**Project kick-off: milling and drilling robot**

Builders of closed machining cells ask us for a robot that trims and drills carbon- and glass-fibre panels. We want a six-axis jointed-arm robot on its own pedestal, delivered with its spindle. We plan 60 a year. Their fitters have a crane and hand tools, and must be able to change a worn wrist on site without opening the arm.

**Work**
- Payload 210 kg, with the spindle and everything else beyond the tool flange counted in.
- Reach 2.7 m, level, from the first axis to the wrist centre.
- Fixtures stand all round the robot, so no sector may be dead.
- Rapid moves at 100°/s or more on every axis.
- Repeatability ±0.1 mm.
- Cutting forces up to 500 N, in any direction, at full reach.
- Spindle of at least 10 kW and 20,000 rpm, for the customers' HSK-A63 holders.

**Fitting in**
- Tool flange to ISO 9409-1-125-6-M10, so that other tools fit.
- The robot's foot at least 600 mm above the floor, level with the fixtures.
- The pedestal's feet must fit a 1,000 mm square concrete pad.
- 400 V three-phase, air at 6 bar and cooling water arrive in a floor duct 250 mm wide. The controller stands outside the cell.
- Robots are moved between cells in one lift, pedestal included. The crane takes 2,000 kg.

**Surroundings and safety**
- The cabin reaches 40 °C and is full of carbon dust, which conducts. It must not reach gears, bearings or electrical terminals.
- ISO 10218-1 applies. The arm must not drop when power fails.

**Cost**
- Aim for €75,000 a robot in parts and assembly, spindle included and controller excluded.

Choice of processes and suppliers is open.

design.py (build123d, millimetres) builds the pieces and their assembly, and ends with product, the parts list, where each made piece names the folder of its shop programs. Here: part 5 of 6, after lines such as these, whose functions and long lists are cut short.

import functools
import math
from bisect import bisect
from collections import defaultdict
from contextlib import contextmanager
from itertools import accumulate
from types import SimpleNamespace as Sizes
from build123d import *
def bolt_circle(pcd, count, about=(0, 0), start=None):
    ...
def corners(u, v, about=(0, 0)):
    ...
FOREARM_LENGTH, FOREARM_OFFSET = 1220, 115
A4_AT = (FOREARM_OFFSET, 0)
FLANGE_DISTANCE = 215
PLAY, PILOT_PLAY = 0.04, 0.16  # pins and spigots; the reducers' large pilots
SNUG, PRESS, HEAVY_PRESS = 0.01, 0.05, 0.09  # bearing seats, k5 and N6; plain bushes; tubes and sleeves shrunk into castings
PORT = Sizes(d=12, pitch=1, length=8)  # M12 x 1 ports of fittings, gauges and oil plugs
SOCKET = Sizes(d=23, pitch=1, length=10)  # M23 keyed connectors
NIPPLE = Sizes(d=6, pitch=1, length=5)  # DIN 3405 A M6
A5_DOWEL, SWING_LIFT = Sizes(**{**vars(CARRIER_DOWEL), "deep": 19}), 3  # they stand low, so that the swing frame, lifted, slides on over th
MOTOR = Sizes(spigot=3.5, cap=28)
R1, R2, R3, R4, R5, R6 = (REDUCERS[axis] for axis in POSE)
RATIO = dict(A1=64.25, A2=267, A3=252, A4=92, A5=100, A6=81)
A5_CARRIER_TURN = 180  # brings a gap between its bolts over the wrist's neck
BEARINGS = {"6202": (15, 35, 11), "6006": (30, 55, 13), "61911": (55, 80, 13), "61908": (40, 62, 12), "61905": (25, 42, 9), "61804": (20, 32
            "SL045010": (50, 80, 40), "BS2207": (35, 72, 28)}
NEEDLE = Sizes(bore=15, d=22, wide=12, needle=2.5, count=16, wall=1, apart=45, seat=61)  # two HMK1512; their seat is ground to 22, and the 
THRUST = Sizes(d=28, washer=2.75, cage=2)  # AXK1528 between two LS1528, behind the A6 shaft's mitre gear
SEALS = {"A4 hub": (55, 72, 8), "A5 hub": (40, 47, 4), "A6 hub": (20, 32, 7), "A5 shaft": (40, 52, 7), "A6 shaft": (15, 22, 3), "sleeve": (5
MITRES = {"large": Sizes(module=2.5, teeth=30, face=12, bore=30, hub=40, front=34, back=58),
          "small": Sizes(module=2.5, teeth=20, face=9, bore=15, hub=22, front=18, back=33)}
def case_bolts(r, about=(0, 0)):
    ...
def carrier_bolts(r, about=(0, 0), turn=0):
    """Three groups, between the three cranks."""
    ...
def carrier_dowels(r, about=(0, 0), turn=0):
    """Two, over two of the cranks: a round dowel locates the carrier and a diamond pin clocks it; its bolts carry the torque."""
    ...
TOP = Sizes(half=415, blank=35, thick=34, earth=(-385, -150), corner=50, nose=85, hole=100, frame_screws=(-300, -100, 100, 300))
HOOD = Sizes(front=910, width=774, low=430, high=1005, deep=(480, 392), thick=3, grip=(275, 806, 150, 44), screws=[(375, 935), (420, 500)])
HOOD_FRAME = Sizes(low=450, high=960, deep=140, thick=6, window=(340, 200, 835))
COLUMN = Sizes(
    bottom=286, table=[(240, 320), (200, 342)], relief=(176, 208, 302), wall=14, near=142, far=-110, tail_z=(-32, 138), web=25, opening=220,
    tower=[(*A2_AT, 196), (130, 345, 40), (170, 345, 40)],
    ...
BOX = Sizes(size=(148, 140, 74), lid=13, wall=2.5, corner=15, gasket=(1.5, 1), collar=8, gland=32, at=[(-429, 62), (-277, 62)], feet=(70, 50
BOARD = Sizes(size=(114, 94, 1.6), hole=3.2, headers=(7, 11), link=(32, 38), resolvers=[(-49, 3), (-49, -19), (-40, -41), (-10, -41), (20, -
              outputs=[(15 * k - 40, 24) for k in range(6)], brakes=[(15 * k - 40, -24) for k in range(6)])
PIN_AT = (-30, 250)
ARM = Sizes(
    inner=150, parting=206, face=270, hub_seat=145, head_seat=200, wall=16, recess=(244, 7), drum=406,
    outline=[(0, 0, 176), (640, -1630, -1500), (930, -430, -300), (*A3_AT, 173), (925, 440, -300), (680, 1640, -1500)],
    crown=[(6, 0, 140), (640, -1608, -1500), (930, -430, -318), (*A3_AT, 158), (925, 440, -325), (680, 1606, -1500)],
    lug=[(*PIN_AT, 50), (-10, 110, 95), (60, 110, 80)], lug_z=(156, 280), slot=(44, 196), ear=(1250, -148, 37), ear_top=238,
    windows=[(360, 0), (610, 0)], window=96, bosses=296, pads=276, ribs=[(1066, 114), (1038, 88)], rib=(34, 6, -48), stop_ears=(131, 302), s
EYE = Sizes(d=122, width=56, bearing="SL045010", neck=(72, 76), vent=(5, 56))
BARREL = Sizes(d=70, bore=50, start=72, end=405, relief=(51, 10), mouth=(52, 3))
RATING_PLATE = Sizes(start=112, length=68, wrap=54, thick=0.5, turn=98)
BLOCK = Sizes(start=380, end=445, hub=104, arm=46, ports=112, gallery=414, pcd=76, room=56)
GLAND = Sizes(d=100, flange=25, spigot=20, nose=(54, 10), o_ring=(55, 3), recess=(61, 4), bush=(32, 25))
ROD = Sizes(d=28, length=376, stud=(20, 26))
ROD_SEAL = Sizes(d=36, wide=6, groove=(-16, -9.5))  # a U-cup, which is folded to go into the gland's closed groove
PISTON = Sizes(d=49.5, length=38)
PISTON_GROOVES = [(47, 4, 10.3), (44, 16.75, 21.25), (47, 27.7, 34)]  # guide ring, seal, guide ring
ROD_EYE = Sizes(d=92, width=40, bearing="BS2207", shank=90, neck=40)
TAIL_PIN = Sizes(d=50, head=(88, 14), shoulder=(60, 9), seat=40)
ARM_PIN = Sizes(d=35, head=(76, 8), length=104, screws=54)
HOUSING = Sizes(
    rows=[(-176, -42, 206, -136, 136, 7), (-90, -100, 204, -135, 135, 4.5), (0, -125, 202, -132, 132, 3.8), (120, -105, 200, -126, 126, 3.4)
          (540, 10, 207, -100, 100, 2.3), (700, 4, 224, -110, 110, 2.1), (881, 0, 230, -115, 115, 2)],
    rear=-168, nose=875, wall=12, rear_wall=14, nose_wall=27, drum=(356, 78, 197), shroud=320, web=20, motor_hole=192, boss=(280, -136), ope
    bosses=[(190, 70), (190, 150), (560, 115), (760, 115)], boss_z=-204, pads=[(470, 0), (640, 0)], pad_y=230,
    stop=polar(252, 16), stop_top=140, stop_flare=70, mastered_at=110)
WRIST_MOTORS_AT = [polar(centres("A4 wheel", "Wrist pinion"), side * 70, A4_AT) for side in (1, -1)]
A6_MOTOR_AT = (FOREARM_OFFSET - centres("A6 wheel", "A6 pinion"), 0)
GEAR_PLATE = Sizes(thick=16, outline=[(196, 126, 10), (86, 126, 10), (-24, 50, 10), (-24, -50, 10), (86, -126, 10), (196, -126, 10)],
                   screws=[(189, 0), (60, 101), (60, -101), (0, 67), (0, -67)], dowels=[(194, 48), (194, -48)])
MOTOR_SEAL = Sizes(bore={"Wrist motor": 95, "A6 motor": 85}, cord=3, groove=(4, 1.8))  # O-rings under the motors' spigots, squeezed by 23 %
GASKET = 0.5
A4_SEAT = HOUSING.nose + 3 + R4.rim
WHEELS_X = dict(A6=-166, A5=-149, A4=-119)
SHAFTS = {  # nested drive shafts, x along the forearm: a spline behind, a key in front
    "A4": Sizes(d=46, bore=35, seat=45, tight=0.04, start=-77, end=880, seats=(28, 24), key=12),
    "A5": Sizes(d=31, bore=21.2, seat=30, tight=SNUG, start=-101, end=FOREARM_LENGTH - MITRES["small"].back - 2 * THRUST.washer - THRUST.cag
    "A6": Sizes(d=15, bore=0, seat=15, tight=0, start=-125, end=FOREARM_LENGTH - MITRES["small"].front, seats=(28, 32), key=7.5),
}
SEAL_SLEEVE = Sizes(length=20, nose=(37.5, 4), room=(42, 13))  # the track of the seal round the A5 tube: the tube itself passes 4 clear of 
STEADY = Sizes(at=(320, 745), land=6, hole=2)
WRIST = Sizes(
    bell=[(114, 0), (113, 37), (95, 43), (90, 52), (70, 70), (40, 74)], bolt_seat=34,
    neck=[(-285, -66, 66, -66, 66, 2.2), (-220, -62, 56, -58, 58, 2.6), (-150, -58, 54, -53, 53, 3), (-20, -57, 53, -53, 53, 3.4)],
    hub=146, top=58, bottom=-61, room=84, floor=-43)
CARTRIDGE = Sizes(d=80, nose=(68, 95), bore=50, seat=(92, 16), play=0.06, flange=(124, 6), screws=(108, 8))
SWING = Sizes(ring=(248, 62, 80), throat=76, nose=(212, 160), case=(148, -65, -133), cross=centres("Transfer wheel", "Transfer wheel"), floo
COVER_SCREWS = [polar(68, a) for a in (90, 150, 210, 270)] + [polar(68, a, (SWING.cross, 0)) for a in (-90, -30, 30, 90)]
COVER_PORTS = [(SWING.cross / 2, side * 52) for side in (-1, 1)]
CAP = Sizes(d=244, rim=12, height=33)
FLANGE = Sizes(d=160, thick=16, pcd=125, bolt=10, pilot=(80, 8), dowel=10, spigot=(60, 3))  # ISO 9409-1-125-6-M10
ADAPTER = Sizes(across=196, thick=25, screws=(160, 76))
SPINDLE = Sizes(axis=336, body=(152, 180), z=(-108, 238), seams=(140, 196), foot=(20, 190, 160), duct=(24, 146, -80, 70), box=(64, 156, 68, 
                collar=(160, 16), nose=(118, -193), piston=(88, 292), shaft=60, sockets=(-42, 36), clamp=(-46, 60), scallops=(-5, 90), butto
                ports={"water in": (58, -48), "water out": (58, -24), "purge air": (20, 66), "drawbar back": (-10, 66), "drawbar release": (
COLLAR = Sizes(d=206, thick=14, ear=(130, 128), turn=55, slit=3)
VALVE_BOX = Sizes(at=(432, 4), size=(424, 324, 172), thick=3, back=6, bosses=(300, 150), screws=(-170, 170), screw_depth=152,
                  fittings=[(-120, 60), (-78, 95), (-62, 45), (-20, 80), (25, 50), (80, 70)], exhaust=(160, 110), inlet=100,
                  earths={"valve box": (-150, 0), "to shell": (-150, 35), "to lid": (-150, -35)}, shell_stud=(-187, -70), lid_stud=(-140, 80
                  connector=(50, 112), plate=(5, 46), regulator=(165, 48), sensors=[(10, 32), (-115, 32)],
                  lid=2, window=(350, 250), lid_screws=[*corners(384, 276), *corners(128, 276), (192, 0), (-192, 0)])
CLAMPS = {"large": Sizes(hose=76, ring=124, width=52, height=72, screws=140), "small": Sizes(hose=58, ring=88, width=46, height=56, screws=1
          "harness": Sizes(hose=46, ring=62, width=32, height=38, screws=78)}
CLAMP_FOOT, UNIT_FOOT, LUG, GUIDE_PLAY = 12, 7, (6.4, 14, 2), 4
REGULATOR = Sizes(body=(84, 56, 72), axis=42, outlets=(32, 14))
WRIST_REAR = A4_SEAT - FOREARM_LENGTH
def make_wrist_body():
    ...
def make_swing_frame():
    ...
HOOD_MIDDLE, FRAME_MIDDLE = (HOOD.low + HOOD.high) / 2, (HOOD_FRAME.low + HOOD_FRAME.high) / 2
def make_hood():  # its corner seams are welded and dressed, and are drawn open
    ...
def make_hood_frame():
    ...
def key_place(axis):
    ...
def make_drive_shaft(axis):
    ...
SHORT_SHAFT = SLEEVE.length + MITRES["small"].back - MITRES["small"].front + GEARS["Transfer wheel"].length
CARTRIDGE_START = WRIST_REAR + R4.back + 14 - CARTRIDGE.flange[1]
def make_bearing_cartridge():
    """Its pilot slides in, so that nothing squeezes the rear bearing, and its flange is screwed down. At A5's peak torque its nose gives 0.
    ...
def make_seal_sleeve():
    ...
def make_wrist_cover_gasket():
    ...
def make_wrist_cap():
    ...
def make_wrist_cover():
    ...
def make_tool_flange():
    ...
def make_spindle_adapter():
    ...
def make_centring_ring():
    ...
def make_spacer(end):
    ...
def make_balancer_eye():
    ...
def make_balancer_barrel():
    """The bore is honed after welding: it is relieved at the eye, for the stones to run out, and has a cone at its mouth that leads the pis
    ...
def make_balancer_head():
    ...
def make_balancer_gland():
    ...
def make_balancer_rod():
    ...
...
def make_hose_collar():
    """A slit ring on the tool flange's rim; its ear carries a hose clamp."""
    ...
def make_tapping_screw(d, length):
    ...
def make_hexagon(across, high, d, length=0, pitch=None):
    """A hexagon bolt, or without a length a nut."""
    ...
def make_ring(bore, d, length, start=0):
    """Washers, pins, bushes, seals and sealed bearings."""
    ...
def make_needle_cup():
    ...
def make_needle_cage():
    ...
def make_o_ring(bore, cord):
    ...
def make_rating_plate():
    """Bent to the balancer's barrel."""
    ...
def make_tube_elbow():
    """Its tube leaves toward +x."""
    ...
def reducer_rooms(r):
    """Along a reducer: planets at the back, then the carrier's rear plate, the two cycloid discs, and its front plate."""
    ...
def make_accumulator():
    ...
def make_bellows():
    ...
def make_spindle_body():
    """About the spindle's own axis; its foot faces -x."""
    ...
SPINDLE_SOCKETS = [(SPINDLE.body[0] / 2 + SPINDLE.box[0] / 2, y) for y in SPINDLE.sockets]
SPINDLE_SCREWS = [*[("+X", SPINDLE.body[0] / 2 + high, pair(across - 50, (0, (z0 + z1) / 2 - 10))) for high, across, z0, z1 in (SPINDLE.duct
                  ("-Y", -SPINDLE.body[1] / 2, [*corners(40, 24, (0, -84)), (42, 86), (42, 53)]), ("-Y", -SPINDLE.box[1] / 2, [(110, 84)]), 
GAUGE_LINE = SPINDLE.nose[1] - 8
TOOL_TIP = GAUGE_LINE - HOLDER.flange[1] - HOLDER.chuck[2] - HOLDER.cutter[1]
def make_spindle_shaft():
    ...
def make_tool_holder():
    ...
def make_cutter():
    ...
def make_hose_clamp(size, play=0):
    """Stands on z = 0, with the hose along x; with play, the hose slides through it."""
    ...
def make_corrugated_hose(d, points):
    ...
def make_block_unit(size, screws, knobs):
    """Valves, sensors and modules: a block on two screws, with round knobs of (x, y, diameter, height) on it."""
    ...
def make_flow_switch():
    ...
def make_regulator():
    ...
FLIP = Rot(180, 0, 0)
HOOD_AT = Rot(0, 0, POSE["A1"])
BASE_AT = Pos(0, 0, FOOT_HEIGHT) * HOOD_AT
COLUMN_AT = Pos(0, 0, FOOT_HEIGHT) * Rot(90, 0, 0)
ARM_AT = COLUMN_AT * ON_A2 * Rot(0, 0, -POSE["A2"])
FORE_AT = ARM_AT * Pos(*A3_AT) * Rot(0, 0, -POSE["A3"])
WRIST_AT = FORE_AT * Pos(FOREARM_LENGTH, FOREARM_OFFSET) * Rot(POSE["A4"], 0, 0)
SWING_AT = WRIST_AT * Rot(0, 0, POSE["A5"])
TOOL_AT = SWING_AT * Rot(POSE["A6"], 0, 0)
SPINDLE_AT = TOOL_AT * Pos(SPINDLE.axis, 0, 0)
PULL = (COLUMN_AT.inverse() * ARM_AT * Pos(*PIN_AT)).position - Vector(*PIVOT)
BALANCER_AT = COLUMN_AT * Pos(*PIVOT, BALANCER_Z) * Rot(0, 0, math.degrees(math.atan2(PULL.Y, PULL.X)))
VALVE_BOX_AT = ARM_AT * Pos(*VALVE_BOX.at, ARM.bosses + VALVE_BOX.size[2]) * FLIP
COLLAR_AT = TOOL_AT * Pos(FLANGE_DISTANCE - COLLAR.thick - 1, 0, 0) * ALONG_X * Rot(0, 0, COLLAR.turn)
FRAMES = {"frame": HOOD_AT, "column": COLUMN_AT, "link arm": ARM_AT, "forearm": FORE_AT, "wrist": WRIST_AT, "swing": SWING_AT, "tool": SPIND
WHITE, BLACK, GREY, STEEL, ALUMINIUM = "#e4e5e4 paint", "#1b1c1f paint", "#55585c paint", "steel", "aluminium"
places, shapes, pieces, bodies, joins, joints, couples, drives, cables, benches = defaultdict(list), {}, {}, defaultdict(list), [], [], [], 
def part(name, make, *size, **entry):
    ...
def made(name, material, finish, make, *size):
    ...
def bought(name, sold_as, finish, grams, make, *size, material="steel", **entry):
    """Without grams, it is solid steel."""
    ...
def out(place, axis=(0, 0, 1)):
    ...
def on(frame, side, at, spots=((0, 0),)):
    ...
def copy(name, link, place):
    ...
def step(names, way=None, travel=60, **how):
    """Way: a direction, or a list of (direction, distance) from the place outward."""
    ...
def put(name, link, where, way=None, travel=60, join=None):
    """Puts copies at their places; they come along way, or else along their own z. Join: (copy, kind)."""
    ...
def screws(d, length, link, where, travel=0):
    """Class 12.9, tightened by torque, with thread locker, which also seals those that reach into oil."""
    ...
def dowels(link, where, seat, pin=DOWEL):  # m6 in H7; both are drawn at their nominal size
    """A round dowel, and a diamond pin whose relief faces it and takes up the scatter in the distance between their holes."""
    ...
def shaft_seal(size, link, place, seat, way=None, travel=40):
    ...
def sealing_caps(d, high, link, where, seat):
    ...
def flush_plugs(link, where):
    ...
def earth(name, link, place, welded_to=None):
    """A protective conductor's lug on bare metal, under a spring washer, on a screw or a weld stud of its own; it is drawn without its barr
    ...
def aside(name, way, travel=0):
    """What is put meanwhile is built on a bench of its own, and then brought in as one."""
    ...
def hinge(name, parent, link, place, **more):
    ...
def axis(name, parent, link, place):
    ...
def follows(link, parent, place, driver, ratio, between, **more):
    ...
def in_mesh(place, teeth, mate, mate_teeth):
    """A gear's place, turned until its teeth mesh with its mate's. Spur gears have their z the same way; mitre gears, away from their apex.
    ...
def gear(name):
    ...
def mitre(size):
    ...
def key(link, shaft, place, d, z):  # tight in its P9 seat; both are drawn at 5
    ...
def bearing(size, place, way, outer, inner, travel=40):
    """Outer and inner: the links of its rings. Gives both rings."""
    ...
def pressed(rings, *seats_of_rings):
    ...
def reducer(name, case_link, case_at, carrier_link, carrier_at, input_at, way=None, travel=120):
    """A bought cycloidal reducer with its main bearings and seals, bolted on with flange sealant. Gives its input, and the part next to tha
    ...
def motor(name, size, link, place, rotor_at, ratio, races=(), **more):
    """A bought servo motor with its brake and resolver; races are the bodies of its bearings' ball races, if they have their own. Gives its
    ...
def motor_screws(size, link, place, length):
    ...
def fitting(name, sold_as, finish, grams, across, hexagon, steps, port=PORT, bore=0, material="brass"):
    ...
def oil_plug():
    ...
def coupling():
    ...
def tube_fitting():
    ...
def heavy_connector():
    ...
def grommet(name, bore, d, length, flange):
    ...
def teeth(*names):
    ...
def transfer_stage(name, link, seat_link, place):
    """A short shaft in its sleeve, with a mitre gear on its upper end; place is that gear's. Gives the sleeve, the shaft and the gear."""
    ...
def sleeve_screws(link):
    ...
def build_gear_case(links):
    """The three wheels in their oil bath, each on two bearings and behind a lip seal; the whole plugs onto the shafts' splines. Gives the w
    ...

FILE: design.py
# The wrist's three reducers, mitre gears and transfer wheels share one oil bath, through the open bearings; its plugs are in the cap and the cover.
# With the twelve screws of its bell out, the wrist draws off forward as a unit, and its shafts leave the gear case's splines.
# Bolt friction alone holds 5.7 kNm at the A4 and A5 carriers, and 2.9 at the flange; A4's screws go 2.1 d into the aluminium.
def build_wrist():
    forward, back, up, down, outward = out(FORE_AT, (1, 0, 0)), out(FORE_AT, (-1, 0, 0)), out(WRIST_AT), out(WRIST_AT * FLIP), out(SWING_AT, (1, 0, 0))
    large, small, (spur,) = MITRES["large"], MITRES["small"], teeth("Transfer wheel")
    along = lambda x, at=A4_AT: on(FORE_AT, "+X", x, [at])[0]
    drive_shaft = lambda name: made(f"{name} drive shaft", "hardened shaft steel" if name == "A6" else "steel C45", STEEL, make_drive_shaft, name)
    links, shafts, a4_at, apex = dict(A4="A4 input", A5="A5 shaft", A6="A6 shaft"), {}, along(A4_SEAT) * FLIP, along(FOREARM_LENGTH) * FLIP
    keyed = lambda name: key(links[name], shafts[name], along(SHAFTS[name].start), SHAFTS[name].seat, key_place(name))

    with aside("A4 reducer", forward, 1010):
        shafts["A4"] = put(drive_shaft("A4"), links["A4"], along(SHAFTS["A4"].start))
        keyed("A4")
        a4 = reducer("A4", "wrist", on(WRIST_AT, "-X", WRIST_REAR)[0], "forearm", a4_at, a4_at, forward)
        joins.append([shafts["A4"], a4[0], "press"])
        shaft_seal(SEALS["A5 shaft"], links["A4"], along(A4_SEAT + R4.back - 2 - SEALS["A5 shaft"][2]), a4[0])
    screws(12, 80, "forearm", on(a4_at, "-Z", reducer_rooms(R4).rear, carrier_bolts(R4)))
    with aside("wrist body", forward, 1130):
        cartridge = put(made("Bearing cartridge", "steel C45", STEEL, make_bearing_cartridge), "wrist", on(WRIST_AT, "+X", CARTRIDGE_START))
        both = [bearing("6006", place, way, "wrist", links["A5"]) for place, way in ((apex * Pos(0, 0, large.back), forward), (along(FOREARM_LENGTH + CARTRIDGE_START), back))]
        with aside("A5 tube", back, 280):
            shafts["A5"] = put(drive_shaft("A5"), links["A5"], along(SHAFTS["A5"].start))
            track = made("Seal sleeve", "bearing steel 100Cr6", STEEL, make_seal_sleeve)
            put(track, links["A5"], along(FOREARM_LENGTH + CARTRIDGE_START - SEAL_SLEEVE.length), forward, 290, (shafts["A5"], "press"))  # with retaining compound, which seals it
        for rings in both:
            pressed(rings, cartridge, shafts["A5"])
        keyed("A5")
        a5_pinion = put(mitre("large"), links["A5"], apex, forward, 30, (shafts["A5"], "press"))
        sold_as, needle_at = "drawn cup needle bearing HMK1512, 15 x 22 x 12", along(SHAFTS["A5"].end - 1) * FLIP
        shaft_seal(SEALS["A6 shaft"], links["A5"], needle_at * Pos(0, 0, NEEDLE.seat - 1) * FLIP, shafts["A5"], travel=80)
        for place, cage_link in ((needle_at * Pos(0, 0, NEEDLE.apart), links["A5"]), (needle_at, "needle cage")):
            needle = [copy(bought("Needle cup", sold_as, STEEL, 6, make_needle_cup), links["A5"], place),
                      copy(bought("Needle cage", sold_as, STEEL, 5, make_needle_cage), cage_link, place)]
            step(needle, forward, 80)
            joins.append([needle[0], shafts["A5"], "press"])
        with aside("A6 shaft", back, 1360):
            shafts["A6"] = put(drive_shaft("A6"), links["A6"], along(SHAFTS["A6"].start))
            for x in STEADY.at[::-1]:
                rings = bearing("6702", along(x - BEARINGS["6702"][2] / 2), back, links["A5"], links["A6"], x - SHAFTS["A6"].start + 10)
                joins.extend([each, shafts[name], "glue"] for each, name in zip(rings, ("A5", "A6")))
        washer = bought("Thrust washer", "axial bearing washer LS1528, 15 x 28 x 2.75", STEEL, 0, make_ring, NEEDLE.bore + 0.2, THRUST.d, THRUST.washer)
        rollers = bought("Thrust cage", "axial needle roller bearing AXK1528, 15 x 28 x 2", STEEL, 4, make_ring, NEEDLE.bore + 0.2, THRUST.d, THRUST.cage - PLAY)
        for name, z in ((washer, 0), (rollers, THRUST.washer), (washer, THRUST.washer + THRUST.cage - PLAY)):  # they take the mitre gear's 360 N
            put(name, links["A6"], along(SHAFTS["A5"].end + PLAY + z), forward, 40)
        keyed("A6")
        a6_pinion = put(mitre("small"), links["A6"], apex, forward, 30, (shafts["A6"], "press"))
        with aside("pinned wrist body", forward, 330):
            wrist = put(made("Wrist body", "ductile iron", WHITE, make_wrist_body), "wrist", WRIST_AT)
            dowels("wrist", on(WRIST_AT, "+Z", WRIST.top, carrier_dowels(R5, turn=A5_CARRIER_TURN)), wrist, A5_DOWEL)
        screws(6, 16, "wrist", on(WRIST_AT, "-X", CARTRIDGE_START, bolt_circle(*CARTRIDGE.screws)), 50)
    screws(8, 50, "wrist", on(WRIST_AT, "+X", WRIST_REAR + WRIST.bolt_seat, case_bolts(R4)))

    swing = put(made("Swing frame", "aluminium A356", WHITE, make_swing_frame), "swing", SWING_AT, [(up, SWING_LIFT), (outward, 260)])
    a5_seat, a5_mitre_at = Pos(0, 0, WRIST.top + R5.front), in_mesh(WRIST_AT, large.teeth, apex, large.teeth)
    with aside("A5 reducer", up, 100):
        a5 = reducer("A5", "swing", SWING_AT * a5_seat * FLIP, "wrist", WRIST_AT * a5_seat * Rot(0, 0, A5_CARRIER_TURN) * FLIP, a5_mitre_at * a5_seat * FLIP)
        a5_mitre = put(mitre("large"), "A5 input", a5_mitre_at, down, 30, (a5[0], "press"))
    screws(12, 70, "wrist", on(WRIST_AT * a5_seat, "+Z", -reducer_rooms(R5).rear, carrier_bolts(R5, turn=A5_CARRIER_TURN)))
    put(made("Wrist cap", "aluminium 6061-T6", WHITE, make_wrist_cap), "swing", SWING_AT * a5_seat)
    screws(8, 50, "swing", on(SWING_AT * a5_seat, "+Z", CAP.rim, case_bolts(R5)))
    put(oil_plug(), "swing", SWING_AT * a5_seat * Pos(0, 0, CAP.height))

    centre_at = in_mesh(WRIST_AT * FLIP, small.teeth, apex, small.teeth)
    cross_at = in_mesh(SWING_AT * Pos(SWING.cross, 0, 0) * FLIP, spur, centre_at, spur)
    with aside("centre stage", down, 135):
        sleeve, centre_shaft, centre_mitre = transfer_stage("Bearing sleeve", "centre shaft", "wrist", centre_at)
    joins.append([sleeve, wrist, "press"])
    sleeve_screws("wrist")
    shaft_seal(SEALS["sleeve"], "swing", SWING_AT * Pos(0, 0, SWING.floor + BEARINGS["61911"][2] + 2 + SEALS["sleeve"][2]) * FLIP, swing, travel=60)
    pressed(bearing("61911", SWING_AT * Pos(0, 0, SWING.floor), down, "swing", "wrist"), swing, sleeve)
    with aside("cross stage", down, 135):
        sleeve, cross_shaft, cross_mitre = transfer_stage("Cross sleeve", "cross shaft", "swing", cross_at)
    joins.append([sleeve, swing, "press"])
    sleeve_screws("swing")
    transfer = [put(gear("Transfer wheel"), link, place * Pos(0, 0, small.front + SHORT_SHAFT) * FLIP, down, 40, (shaft, "press"))
                for link, place, shaft in (("centre shaft", centre_at, centre_shaft), ("cross shaft", cross_at, cross_shaft))]
    put(made("Wrist cover gasket", "card", "#4d6b52 plastic", make_wrist_cover_gasket), "swing", on(SWING_AT, "-Z", SWING.case[2]))
    cover_at = on(SWING_AT, "-Z", SWING.case[2] - GASKET)[0]
    put(made("Wrist cover", "aluminium 6061-T6", WHITE, make_wrist_cover), "swing", cover_at)
    screws(5, 12, "swing", on(cover_at, "+Z", SWING.cover - 5.5, COVER_SCREWS))
    flush_plugs("swing", on(cover_at, "+Z", SWING.cover, COVER_PORTS))

    a6_at, flange_at = (on(frame, "+X", SWING.nose[1])[0] for frame in (SWING_AT, TOOL_AT))
    a6_mitre_at = in_mesh(on(SWING_AT, "+X", SWING.cross)[0], small.teeth, cross_at, small.teeth)
    with aside("A6 reducer", outward, 60):
        a6 = reducer("A6", "swing", a6_at, "tool", flange_at, a6_mitre_at * Pos(0, 0, SWING.nose[1] - SWING.cross))
        a6_mitre = put(mitre("small"), "A6 input", a6_mitre_at, out(a6_at * FLIP), 30, (a6[0], "press"))
    screws(8, 30, "swing", on(a6_at, "+Z", R6.rim - 9, case_bolts(R6)))
    sealing_caps(R6.shaft, 5, "tool", flange_at * Pos(0, 0, R6.front - FLANGE.spigot[1] - 1), a6[1])
    with aside("tool flange", outward, 60):
        flange = put(made("Tool flange", "steel C45", STEEL, make_tool_flange), "tool", flange_at * Pos(0, 0, R6.front))
        dowels("tool", on(flange_at, "-Z", R6.front, carrier_dowels(R6)), flange)
        put(part("Flange dowel", make_ring, 0, FLANGE.dowel, 24, bought="ISO2338 10x24"), "tool", flange_at * Pos(FLANGE.pcd / 2, 0, R6.front + FLANGE.thick - 9), join=(flange, "press"))
    screws(8, 20, "tool", on(flange_at, "+Z", R6.front + FLANGE.thick - 8.5, carrier_bolts(R6)))

    wheels, face = build_gear_case(links), HOUSING.rear - GEAR_PLATE.thick

    axis("A4", "forearm", "wrist", along(A4_SEAT))
    axis("A5", "wrist", "swing", WRIST_AT * a5_seat)
    axis("A6", "swing", "tool", a6_at)
    follows("A4 input", "forearm", along(A4_SEAT), "A4", RATIO["A4"], a4, unit=True)
    follows("A5 input", "wrist", WRIST_AT * a5_seat, "A5", RATIO["A5"], a5, unit=True)
    follows("A5 shaft", "wrist", apex * Pos(0, 0, large.back) * FLIP, "A5 input", 1, [a5_pinion, a5_mitre])
    follows("A6 input", "swing", a6_at, "A6", RATIO["A6"], a6, unit=True)
    follows("cross shaft", "swing", cross_at * Pos(0, 0, small.back), "A6 input", -1, [cross_mitre, a6_mitre])
    follows("centre shaft", "swing", centre_at * Pos(0, 0, small.back), "cross shaft", -1, transfer)
    # The wrist is a differential: a shaft's turn is the sum of its own axis' share and those of the axes before it.
    follows("needle cage", "wrist", needle_at * FLIP, "A5", -1, [a6_pinion, centre_mitre])
    follows("A6 shaft", "needle cage", needle_at * FLIP, "centre shaft", 1, [a6_pinion, centre_mitre])
    for name, size, at, shares, more in (("A6", "A6", A6_MOTOR_AT, ["A4", "needle cage"], {"with": "A5"}), ("A5", "Wrist", WRIST_MOTORS_AT[1], ["A4"], {"with": "A4"}), ("A4", "Wrist", WRIST_MOTORS_AT[0], [], {})):
        wheel_teeth, pinion_teeth = teeth(f"{name} wheel", f"{size} pinion")
        rotor_at, motor_at = in_mesh(along(face, at), pinion_teeth, along(face), wheel_teeth), along(face, at) * Rot(0, 0, -90)
        pinion_at = rotor_at * Pos(0, 0, WHEELS_X[name] - face) * dict(A4=Pos(0, 0, 15) * FLIP, A5=Pos(0, 0, -1), A6=Pos(0, 0, -0.5))[name]
        races = [f"{name} motor race {k + 1}" for k in range(len(shares))]
        bore, cord = MOTOR_SEAL.bore[f"{size} motor"], MOTOR_SEAL.cord
        o_ring = part(f"{size} motor O-ring", make_o_ring, bore, cord, bought=f"ORING {bore}x{cord}", material="rubber FKM")
        put(o_ring, "forearm", motor_at * Pos(0, 0, (MOTOR.spigot + 4 + MOTOR_SEAL.groove[1]) / 2), back, 20)
        with aside(f"{name} motor", back, 100):
            rotor = motor(name, f"{size} motor", "forearm", motor_at, rotor_at, RATIO[name] * wheel_teeth / pinion_teeth, races, **more)
            pinion = put(gear(f"{size} pinion"), f"{name} rotor", pinion_at, forward, join=(rotor, "press"))
        motor_screws(f"{size} motor", "forearm", motor_at, 25 if size == "Wrist" else 20)
        for link, parent, driver in zip([*races, f"{name} rotor"], ["forearm", *races], [*shares, links[name]]):
            follows(link, parent, motor_at, driver, -wheel_teeth / pinion_teeth, [pinion, wheels[name]])


# Oil on the rod's side pulls the rod in. Two 1 l accumulators, charged to 140 bar, rise from 160 to 203 bar over the 276 mm stroke; in a fast move, to 246, and at 45 C to 270.
# They bear 330 bar, and a burst disc opens at 315. At rest the pull is 22 to 27 kN, and 6.7 of the 11.3 kNm that A2 carries at full reach and payload; its drive, rated 4.9, holds the rest.
def build_balancer():
    near, forward, back = (out(BALANCER_AT, way) for way in ((0, 0, 1), (1, 0, 0), (-1, 0, 0)))
    along = lambda x: on(BALANCER_AT, "+X", x)[0]
    rod_x, pin_seat = PULL.length - ROD_EYE.shank - ROD.length, ARM.lug_z[1] - ARM_PIN.head[1] - 2
    centred = lambda x, size: BALANCER_AT * Pos(x, 0, -BEARINGS[size][2] / 2)
    with aside("counterbalance", [(back, 140), (near, 150)]):
        barrel = put(made("Balancer barrel", "structural steel S355", BLACK, make_balancer_barrel), "balancer", along(BARREL.start))
        eye = put(made("Balancer eye", "structural steel S355", BLACK, make_balancer_eye), "balancer", BALANCER_AT * Pos(0, 0, -EYE.width / 2), back, join=(barrel, "weld"))  # MAG
        put(made("Balancer head", "structural steel S355", BLACK, make_balancer_head), "balancer", along(BLOCK.start), join=(barrel, "weld"))  # MAG, oil-tight
        pressed(bearing(EYE.bearing, centred(0, EYE.bearing), near, "balancer", "column", 60), eye)
        put(made("Tail spacer", "steel C45", "blackened steel", make_spacer, "Tail"), "column", centred(0, EYE.bearing) * FLIP, travel=20)
        with aside("piston and rod", forward, 300):
            put(made("Balancer piston", "steel C45", STEEL, make_balancer_piston), "rod", along(rod_x - PISTON.length))
            seal = bought("Piston seal", "piston seal 44 x 50 x 4, polyurethane", "black rubber", 3, make_ring, PISTON_GROOVES[1][0], BARREL.bore + 0.6, 4, material="TPU")
            step([copy(seal, "rod", along(rod_x - PISTON.length / 2 - 2))], in_place="opened")
            guide = bought("Guide ring", "piston guide tape 6.1 x 1.5 off the roll, bronze-filled PTFE", "#6b4a2f plastic", 4, make_ring, PISTON_GROOVES[0][0], BARREL.bore - PLAY, 6.1, material="PTFE", flexible=True)
            step([copy(guide, "rod", along(rod_x - PISTON.length + z + 0.1)) for _, z, _ in PISTON_GROOVES[::2]], in_place="wound")
            put(made("Balancer rod", "alloy steel 42CrMo4", "chrome", make_balancer_rod), "rod", along(rod_x))
        with aside("gland", forward, 240):
            gland = put(made("Balancer gland", "steel C45", BLACK, make_balancer_gland), "balancer", along(BLOCK.end))
            put(bought("Rod seal", "rod seal 28 x 36 x 6, polyurethane", "black rubber", 3, make_ring, ROD.d - 1.2, ROD_SEAL.d, ROD_SEAL.wide, material="TPU"), "balancer", along(BLOCK.end + ROD_SEAL.groove[1] - ROD_SEAL.wide), back, 20, (gland, "press"))
            bush = bought("Rod bush", "PTFE-lined guide bush {} x {} x {}".format(ROD.d, *GLAND.bush), "bronze", 36, make_ring, ROD.d + PLAY, GLAND.bush[0] + PRESS, GLAND.bush[1], material="bronze")
            put(bush, "balancer", along(BLOCK.end + GLAND.flange + GLAND.nose[1] - GLAND.bush[1]), travel=30, join=(gland, "press"))
            o_ring = part("Gland O-ring", make_o_ring, *GLAND.o_ring, bought="ORING {}x{}".format(*GLAND.o_ring), material="rubber NBR")
            put(o_ring, "balancer", along(BLOCK.end - GLAND.recess[1] / 2), back, 30, (gland, "press"))
        screws(10, 30, "balancer", on(along(BLOCK.end), "+Z", GLAND.flange - 10.5, bolt_circle(BLOCK.pcd, 4)))
        rating_plate = bought("Rating plate", f"self-adhesive aluminium rating plate {RATING_PLATE.length} x 33 x {RATING_PLATE.thick}", ALUMINIUM, 3, make_rating_plate, material="aluminium")
        plate_at = along(BARREL.start + RATING_PLATE.start) * Rot(0, 0, RATING_PLATE.turn)
        put(rating_plate, "balancer", plate_at, out(plate_at, (1, 0, 0)), 20, (barrel, "glue"))
        put(bought("Bellows", "rod bellows with cuffs 54 and 28, 26 shut to 330 open, chloroprene", "black rubber", 90, make_bellows, material="rubber CR", flexible=True), "balancer", along(BLOCK.end + GLAND.flange), travel=190, join=(gland, "press"))
        rod_eye = put(made("Rod eye", "steel C45", BLACK, make_rod_eye), "rod", BALANCER_AT * Pos(PULL.length, 0, -ROD_EYE.width / 2), forward)
        pressed(bearing(ROD_EYE.bearing, centred(PULL.length, ROD_EYE.bearing), near, "rod", "link arm"), rod_eye)
        for side, way in (("+Z", 1), ("-Z", -1)):
            put(made("Rod spacer", "steel C45", "blackened steel", make_spacer, "Rod"), "link arm", on(BALANCER_AT, side, way * BEARINGS[ROD_EYE.bearing][2] / 2, [(PULL.length, 0)]), travel=20)
        nipple = fitting("Grease nipple", "funnel grease nipple DIN3405 A M6", "zinc steel", 2, 7, 3, ((6, 1),), NIPPLE, material="steel")
        put(nipple, "balancer", on(BALANCER_AT, "-Y", -EYE.d / 2), travel=20)
        put(nipple, "rod", on(BALANCER_AT, "+Y", ROD_EYE.d / 2, [(PULL.length, 0)]), travel=20)
        put(fitting("Burst disc", "burst disc plug 315 bar, M12x1 taper", "brass", 30, 19, 7, ((14, 2),)), "balancer", on(BALANCER_AT, "+Z", BLOCK.hub / 2, [(BLOCK.gallery, 0)]), travel=20)
        put(bought("Accumulator", "diaphragm accumulator 1 l, 330 bar, nitrogen, M18x1.5 with sealing ring", BLACK, 3600, make_accumulator), "balancer", on(along(BLOCK.start), "-Z", 0, pair(2 * BLOCK.ports)), travel=30)
        gauge = fitting("Oil gauge", "pressure gauge 40 mm, 400 bar, M12x1 with sealing ring", "nickel", 90, 19, 6, ((40, 20),))
        filler = fitting("Filling coupling", "test and filling coupling with check valve and cap, 400 bar, M12x1 with sealing ring", "brass", 50, 17, 6, ((16, 12),), material="steel")
        for name, side, way in ((gauge, "+Y", 1), (filler, "-Y", -1)):
            put(name, "balancer", on(BALANCER_AT, side, way * (BLOCK.ports + BLOCK.arm / 2), [(BLOCK.gallery, 0)]))
    head_at = BALANCER_AT * Pos(0, 0, BEARINGS[EYE.bearing][2] / 2 + TAIL_PIN.shoulder[1])
    put(made("Tail pin", "alloy steel 42CrMo4", "zinc steel", make_tail_pin), "column", head_at, travel=120)
    screws(10, 130, "column", [head_at * Pos(0, 0, TAIL_PIN.head[1] - 11)])
    put(made("Arm pin", "alloy steel 42CrMo4", "zinc steel", make_arm_pin), "link arm", ARM_AT * Pos(*PIN_AT, pin_seat), travel=130)
    screws(8, 20, "link arm", on(ARM_AT, "+Z", pin_seat + ARM_PIN.head[1], pair(ARM_PIN.screws, PIN_AT, -48)))
    hinge("balancer", "column", "balancer", BALANCER_AT)
    joints.append({"name": "rod", "type": "slide", "on": "balancer", "moves": "rod", "at": tuple(along(BLOCK.end).position), "axis": forward})


def build_spindle():
    face_at = on(TOOL_AT, "+X", FLANGE_DISTANCE)[0]
    put(made("Hose collar", "aluminium 6061-T6", BLACK, make_hose_collar), "tool", COLLAR_AT, join=("Tool flange-1", "clamp"))
    screws(6, 40, "tool", on(COLLAR_AT, "+Y", 20, [(-COLLAR.d / 2 - 8, COLLAR.thick / 2)]))
    put(made("Centring ring", "steel C45", STEEL, make_centring_ring), "tool", face_at * Pos(0, 0, -FLANGE.pilot[1]))
    put(made("Spindle adapter", "aluminium 6061-T6", ALUMINIUM, make_spindle_adapter), "tool", face_at)
    screws(10, 30, "tool", on(face_at, "+Z", ADAPTER.thick - 10.5, bolt_circle(FLANGE.pcd, 6)))
    sold_as = "water-cooled motor spindle 400 V 12 kW, 24000 rpm, HSK-A63, with air-released drawbar"
    unit = [copy(bought("Spindle body", sold_as, "#26282e paint", 36000, make_spindle_body, material="aluminium"), "tool", SPINDLE_AT),
            copy(bought("Spindle shaft", sold_as, STEEL, 7000, make_spindle_shaft), "spindle", SPINDLE_AT)]
    step(unit, out(face_at))
    screws(10, 40, "tool", on(face_at, "+Z", ADAPTER.thick + SPINDLE.foot[0], corners(*ADAPTER.screws)), 260)
    for side, at, spots in SPINDLE_SCREWS:
        screws(5, 8, "tool", [place * Pos(0, 0, -5) for place in on(SPINDLE_AT, side, at, spots)])
    down = out(SPINDLE_AT * FLIP)
    holder = put(bought("Tool holder", "shrink-fit tool holder HSK-A63 for 12 mm, held by the spindle's clamp", "chrome", 950, make_tool_holder), "spindle", SPINDLE_AT * Pos(0, 0, GAUGE_LINE), down, join=(unit[1], "clamp"))
    put(bought("Cutter", "diamond-tipped router 12 mm", "blackened steel", 0, make_cutter), "spindle", SPINDLE_AT * Pos(0, 0, TOOL_TIP), down, join=(holder, "press"))
    put(fitting("Coolant union", "rotary union M12x1 for through-tool air", "brass", 600, 41, 10, ((48, 34), (34, 6), (20, 18))), "tool", SPINDLE_AT * Pos(0, 0, SPINDLE.piston[1]))
    put(fitting("Spindle fitting", "push-in fitting M12x1 for 8 mm tube, air or water", "nickel", 18, 15, 6, ((14, 12),), bore=6), "tool", on(SPINDLE_AT, "+Z", SPINDLE.z[1], SPINDLE.ports.values()), travel=20)
    signal, power = on(SPINDLE_AT, "+Z", SPINDLE.box[3], SPINDLE_SOCKETS)
    put(fitting("Spindle signal plug", "keyed M23 signal connector", "black plastic", 150, 32, 8, ((36, 60), (30, 30)), SOCKET), "tool", signal)
    put(fitting("Spindle power plug", "keyed power connector, 40 A", "black plastic", 380, 46, 8, ((54, 56), (58, 8), (52, 36), (34, 30)), SOCKET), "tool", power)
    hinge("spindle", "tool", "spindle", SPINDLE_AT * FLIP)
    drives.append({"joint": "spindle", "by": unit, "rated": 9.5, "peak": 12, "speed": 24000 * 6})

def build_boxes():
    gland = fitting("Cable gland", "cable gland M32x1.5, with a sealing insert to suit its cable", "black plastic", 30, 36, 7, ((35, 24),), Sizes(d=BOX.gland, pitch=1.5, length=10), 22, "PA6")
    lock_nut = bought("Gland nut", "lock nut for an M32x1.5 gland", "nickel", 16, make_hexagon, 36, 6, BOX.gland, 0, 1.5, material="brass")
    tapping = lambda d, length: part(f"Tapping screw {d}", make_tapping_screw, d, length, bought=f"TAPPING {d}x{length}")
    for k, box_at in enumerate(on(COLUMN_AT, "+Y", COLUMN.pad_top, BOX.at)):
        put(made("Junction box", "PA12", "#26282c plastic", make_junction_box), "column", box_at)
        feet = on(COLUMN_AT, "+Y", COLUMN.pad_top + BOX.wall, corners(*BOX.feet, BOX.at[k]))
        put(part("Box washer", make_ring, 6.4, 12, 1.6, bought="ISO7089 M6"), "column", feet, travel=100)
        screws(6, 12, "column", [at * Pos(0, 0, 1.6) for at in feet], 100)
        put(made(("Resolver board", "Terminal board")[k], "FR4", "green plastic", make_board), "column", box_at * Pos(0, 0, BOX.post), travel=80)
        put(tapping(2.9, 9.5), "column", on(box_at, "+Z", BOX.post + BOARD.size[2], corners(*BOX.posts)), travel=80)
        put(gland, "column", [at * Rot(0, 0, 30) for at in on(box_at, "+Y", BOX.size[1] / 2, BOX_GLANDS)], travel=20)
        put(lock_nut, "column", [at * Rot(0, 0, 30) for at in on(box_at, "-Y", BOX.size[1] / 2 - BOX.wall, BOX_GLANDS)], [(out(box_at, (0, -1, 0)), 12), (out(box_at), 50)])
        put(made("Box gasket", "foam", "black rubber", make_box_gasket), "column", box_at * Pos(0, 0, BOX.size[2]), travel=20)
        lid_at = box_at * Pos(0, 0, BOX.size[2] + BOX.gasket[1])
        put(made("Junction box lid", "PA12", "#26282c plastic", make_junction_box_lid), "column", lid_at, travel=20)
        put(tapping(4.2, 25), "column", on(lid_at, "+Z", BOX.lid - 4.5, corners(*BOX.lid_screws)))

    (long, wide, _), thick, back_at = VALVE_BOX.size, VALVE_BOX.back, ARM_AT * Pos(*VALVE_BOX.at, ARM.bosses)
    put(made("Valve box back", "mild steel S235", "zinc steel", make_valve_box_back), "link arm", back_at)
    screws(8, 20, "link arm", on(back_at, "+Z", thick, corners(*VALVE_BOX.bosses)))
    for name, at in VALVE_BOX.earths.items():
        earth(name, "link arm", back_at * Pos(*at, thick))
    valves = bought("Valve terminal", "valve terminal, six 5/2 solenoid valves, 24 V 1 W each", ALUMINIUM, 1500, make_block_unit, (220, 90, 55), VALVE_SCREWS, tuple((x, 0, 22, 25) for x in range(-70, 71, 28)), material="aluminium")
    inputs = bought("Fieldbus module", "fieldbus module 24 V 2 A, eight inputs and eight outputs", "grey plastic", 500, make_block_unit, (220, 60, 35), VALVE_SCREWS, tuple((x, 0, 14, 14) for x in range(-70, 71, 20)), material="PA6")
    for name, at in zip((valves, inputs), VALVES_AT):
        put(name, "link arm", on(back_at, "+Z", thick, [at]))
        screws(5, 12, "link arm", on(back_at, "+Z", thick + UNIT_FOOT, pair(VALVE_SCREWS, at)), 80)
    sensors = [bought("Flow switch", "twin coolant flow switch 24 V", "#8b8f94 paint", 350, make_flow_switch, material="aluminium"),
               bought("Pressure switch", "air pressure switch 24 V", "#8b8f94 paint", 120, make_block_unit, (72, 30, 36), BLOCK_SCREWS, (), material="aluminium")]
    regulator = bought("Air regulator", "air regulator body, 10 bar", "#c4c6c8 paint", 450, make_regulator, material="aluminium")
    knob = fitting("Regulator knob", "spring housing and locking knob of the air regulator", "#1d6aa8 plastic", 90, 46, 10, ((54, 14), (50, 62), (44, 6)), Sizes(d=30, pitch=1.5, length=10), material="PA6")
    units = [(name, 1, at, UNIT_FOOT, pair(BLOCK_SCREWS)) for name, at in zip([regulator, *sensors], [VALVE_BOX.regulator, *VALVE_BOX.sensors])]
    units += [(made("Side plate", "aluminium 5052-H32", "#d2d4d4 paint", make_side_plate), -1, VALVE_BOX.plate, SIDE_PLATE[2], pair(SIDE_PLATE_SCREWS)),
              (heavy_connector(), -1, VALVE_BOX.connector, UNIT_FOOT, corners(*CONNECTOR_SCREWS))]
    with aside("valve box", out(ARM_AT), 120):
        box = put(made("Valve box", "aluminium 5052-H32", "#d2d4d4 paint", make_valve_box), "link arm", VALVE_BOX_AT)
        earth("shell", "link arm", VALVE_BOX_AT * Pos(*VALVE_BOX.shell_stud, VALVE_BOX.thick), box)
        exhaust = fitting("Exhaust filter", "sintered bronze exhaust filter M12x1", "bronze", 35, 17, 6, ((16, 24),), material="bronze")  # the valves blow off into the box
        nut = bought("Coupling nut", "bulkhead lock nut M12x1", "nickel", 5, make_hexagon, 17, 5, PORT.d, 0, PORT.pitch, material="brass")
        for name, where in ((coupling(), on(VALVE_BOX_AT, "+X", long / 2, VALVE_BOX.fittings)), (tube_fitting(), on(VALVE_BOX_AT, "+X", long / 2, [VALVE_BOX.pilot_line])),
                            (tube_fitting(), on(VALVE_BOX_AT, "+Y", wide / 2, [VALVE_BOX.supply])), (exhaust, on(VALVE_BOX_AT, "-Y", -wide / 2, [VALVE_BOX.exhaust]))):
            put(name, "link arm", where, travel=20)
            put(nut, "link arm", [at * Pos(0, 0, -VALVE_BOX.thick) * FLIP for at in where], [(out(where[0] * FLIP), 12), (out(VALVE_BOX_AT), 160)])
        put(grommet("Inlet grommet", 42, 49.5, 6, (56, 3)), "link arm", on(VALVE_BOX_AT, "-X", -long / 2, [(0, VALVE_BOX.inlet)]), travel=20, join=(box, "press"))
        for name, way, at, foot, spots in units:
            place = on(VALVE_BOX_AT, "+Y" if way > 0 else "-Y", way * wide / 2, [at])[0]
            put(name, "link arm", place, travel=20)
            screws(5, 16, "link arm", on(place, "+Z", foot, spots), 90)
            put(part("Nut M5", make_hexagon, 8, 4.7, 5, bought="ISO4032 M5"), "link arm", on(place, "-Z", -VALVE_BOX.thick, spots), [(out(place * FLIP), 14), (out(VALVE_BOX_AT), 160)])
        put(knob, "link arm", on(places[regulator][0], "+X", REGULATOR.body[0] / 2, [(0, REGULATOR.axis)]), travel=20)
        put(tube_fitting(), "link arm", places[regulator][0] * Pos(0, 0, REGULATOR.body[2]), travel=20)
        elbow = bought("Tube elbow", "swivelling push-in elbow M12x1 for 8 mm tube", "nickel", 25, make_tube_elbow, material="brass")
        for side, way in (("+Y", 1), ("-Y", -1)):
            put(elbow, "link arm", on(places[regulator][0], side, way * REGULATOR.body[1] / 2, [REGULATOR.outlets]), travel=20)
        put(made("Valve box gasket", "foam", "black rubber", make_valve_box_gasket), "link arm", on(VALVE_BOX_AT, "-Z", 0), travel=20)
        lid_at = VALVE_BOX_AT * Pos(0, 0, -BOX.gasket[1])
        with aside("valve box lid", out(ARM_AT), 40):
            lid = put(made("Valve box lid", "aluminium 5052-H32", "#d2d4d4 paint", make_valve_box_lid), "link arm", lid_at * Pos(0, 0, -VALVE_BOX.lid))
            earth("lid", "link arm", lid_at * Pos(*VALVE_BOX.lid_stud), lid)
        screws(4, 8, "link arm", on(lid_at, "-Z", -VALVE_BOX.lid, VALVE_BOX.lid_screws))
    for side, way in (("+Y", 1), ("-Y", -1)):
        screws(6, 10, "link arm", on(VALVE_BOX_AT, side, way * wide / 2, [(x, VALVE_BOX.screw_depth) for x in VALVE_BOX.screws]))

    behind = out(HOOD_AT, (-1, 0, 0))
    put(made("Hood frame", "mild steel S235", WHITE, make_hood_frame), "frame", on(HOOD_AT, "-X", -TOP.half, [(0, FRAME_MIDDLE)])[0] * Rot(0, 0, 180), travel=130)
    screws(8, 20, "frame", on(BASE_AT, "-X", -TOP.half - HOOD_FRAME.thick, [(y, -TOP.thick / 2) for y in TOP.frame_screws]))
    put(made("Hood", "steel DC01", WHITE, make_hood), "frame", on(HOOD_AT, "+X", -HOOD.front, [(0, HOOD_MIDDLE)]), behind, 160)
    for side, way in (("+Y", 1), ("-Y", -1)):
        screws(6, 10, "frame", on(HOOD_AT, side, way * HOOD.width / 2, [(at - HOOD.front, z) for at, z in HOOD.screws]))


def via(link, *points):
    return [(link, (FRAMES[link] * Pos(*point)).position) for point in points]


def leaving(link, place, start=0, straight=25):
    """The two points with which a cable leaves a plug, or passes a clamp."""
    return [(link, (place * Pos(0, 0, z)).position) for z in (start, start + straight)]


def headings(points):
    chords = [b - a for (_, a), (_, b) in zip(points, points[1:])]
    return [(a / a.length ** 2 + b / b.length ** 2).normalized() for a, b in zip(chords[:1] + chords, chords + chords[-1:])]


def beside(points, offset):
    """The way that runs along another at an offset, without twisting round it."""
    ways = headings(points)
    frames = [Plane(points[0][1], z_dir=ways[0])]
    for (_, at), way in zip(points[1:], ways[1:]):
        frames.append(Plane(at, frames[-1].y_dir.cross(way), way))
    return [(link, frame.from_local_coords(offset)) for (link, _), frame in zip(points, frames)]


def cable(d, finish, *runs):
    points = [point for run in runs for point in run]
    cables.append({"d": d, "finish": finish, "through": [[link, tuple(at), tuple(way)] for (link, at), way in zip(points, headings(points))]})


def hose_clamp(size, link, place, screw=20, slides=False):
    """Screws a clamp on, or a guide in which the hose slides, and gives the hose's way through it."""
    c = CLAMPS[size]
    title, sold_as = ("Hose guide", "hinged hose guide with slide bush") if slides else (f"{size.title()} hose clamp", "hinged hose clamp")
    name = put(bought(title, f"{sold_as} for {c.hose} mm corrugated hose", "black plastic", c.ring * 2, make_hose_clamp, size, GUIDE_PLAY * slides, material="PA6"), link, place, travel=20)
    screws(8, screw, link, on(place, "+Z", CLAMP_FOOT, pair(c.screws, turn=90)))
    return Sizes(name=name, way=[(link, (place * Pos((c.width + 16) * k / 4, 0, c.height)).position) for k in range(-2, 3)])


def corrugated(name, size, link, clamps, *runs):
    """The part of a hose that lies on one link."""
    points = [point for run in runs for point in run]
    local = tuple(tuple(round(v, 1) for v in (FRAMES[link].inverse() * Pos(at)).position) for _, at in points)
    length, d = round(sum(map(math.dist, local, local[1:])), -1), CLAMPS[size].hose
    hose = copy(bought(name, f"corrugated polyurethane hose {d} x {length:.0f}", "#17181a rubber", length * d / 150, make_corrugated_hose, d, local, material="TPU"), link, FRAMES[link])
    step([hose], in_place="threaded")
    joins.extend([hose, clamp.name, "clamp"] for clamp in clamps)
    return points
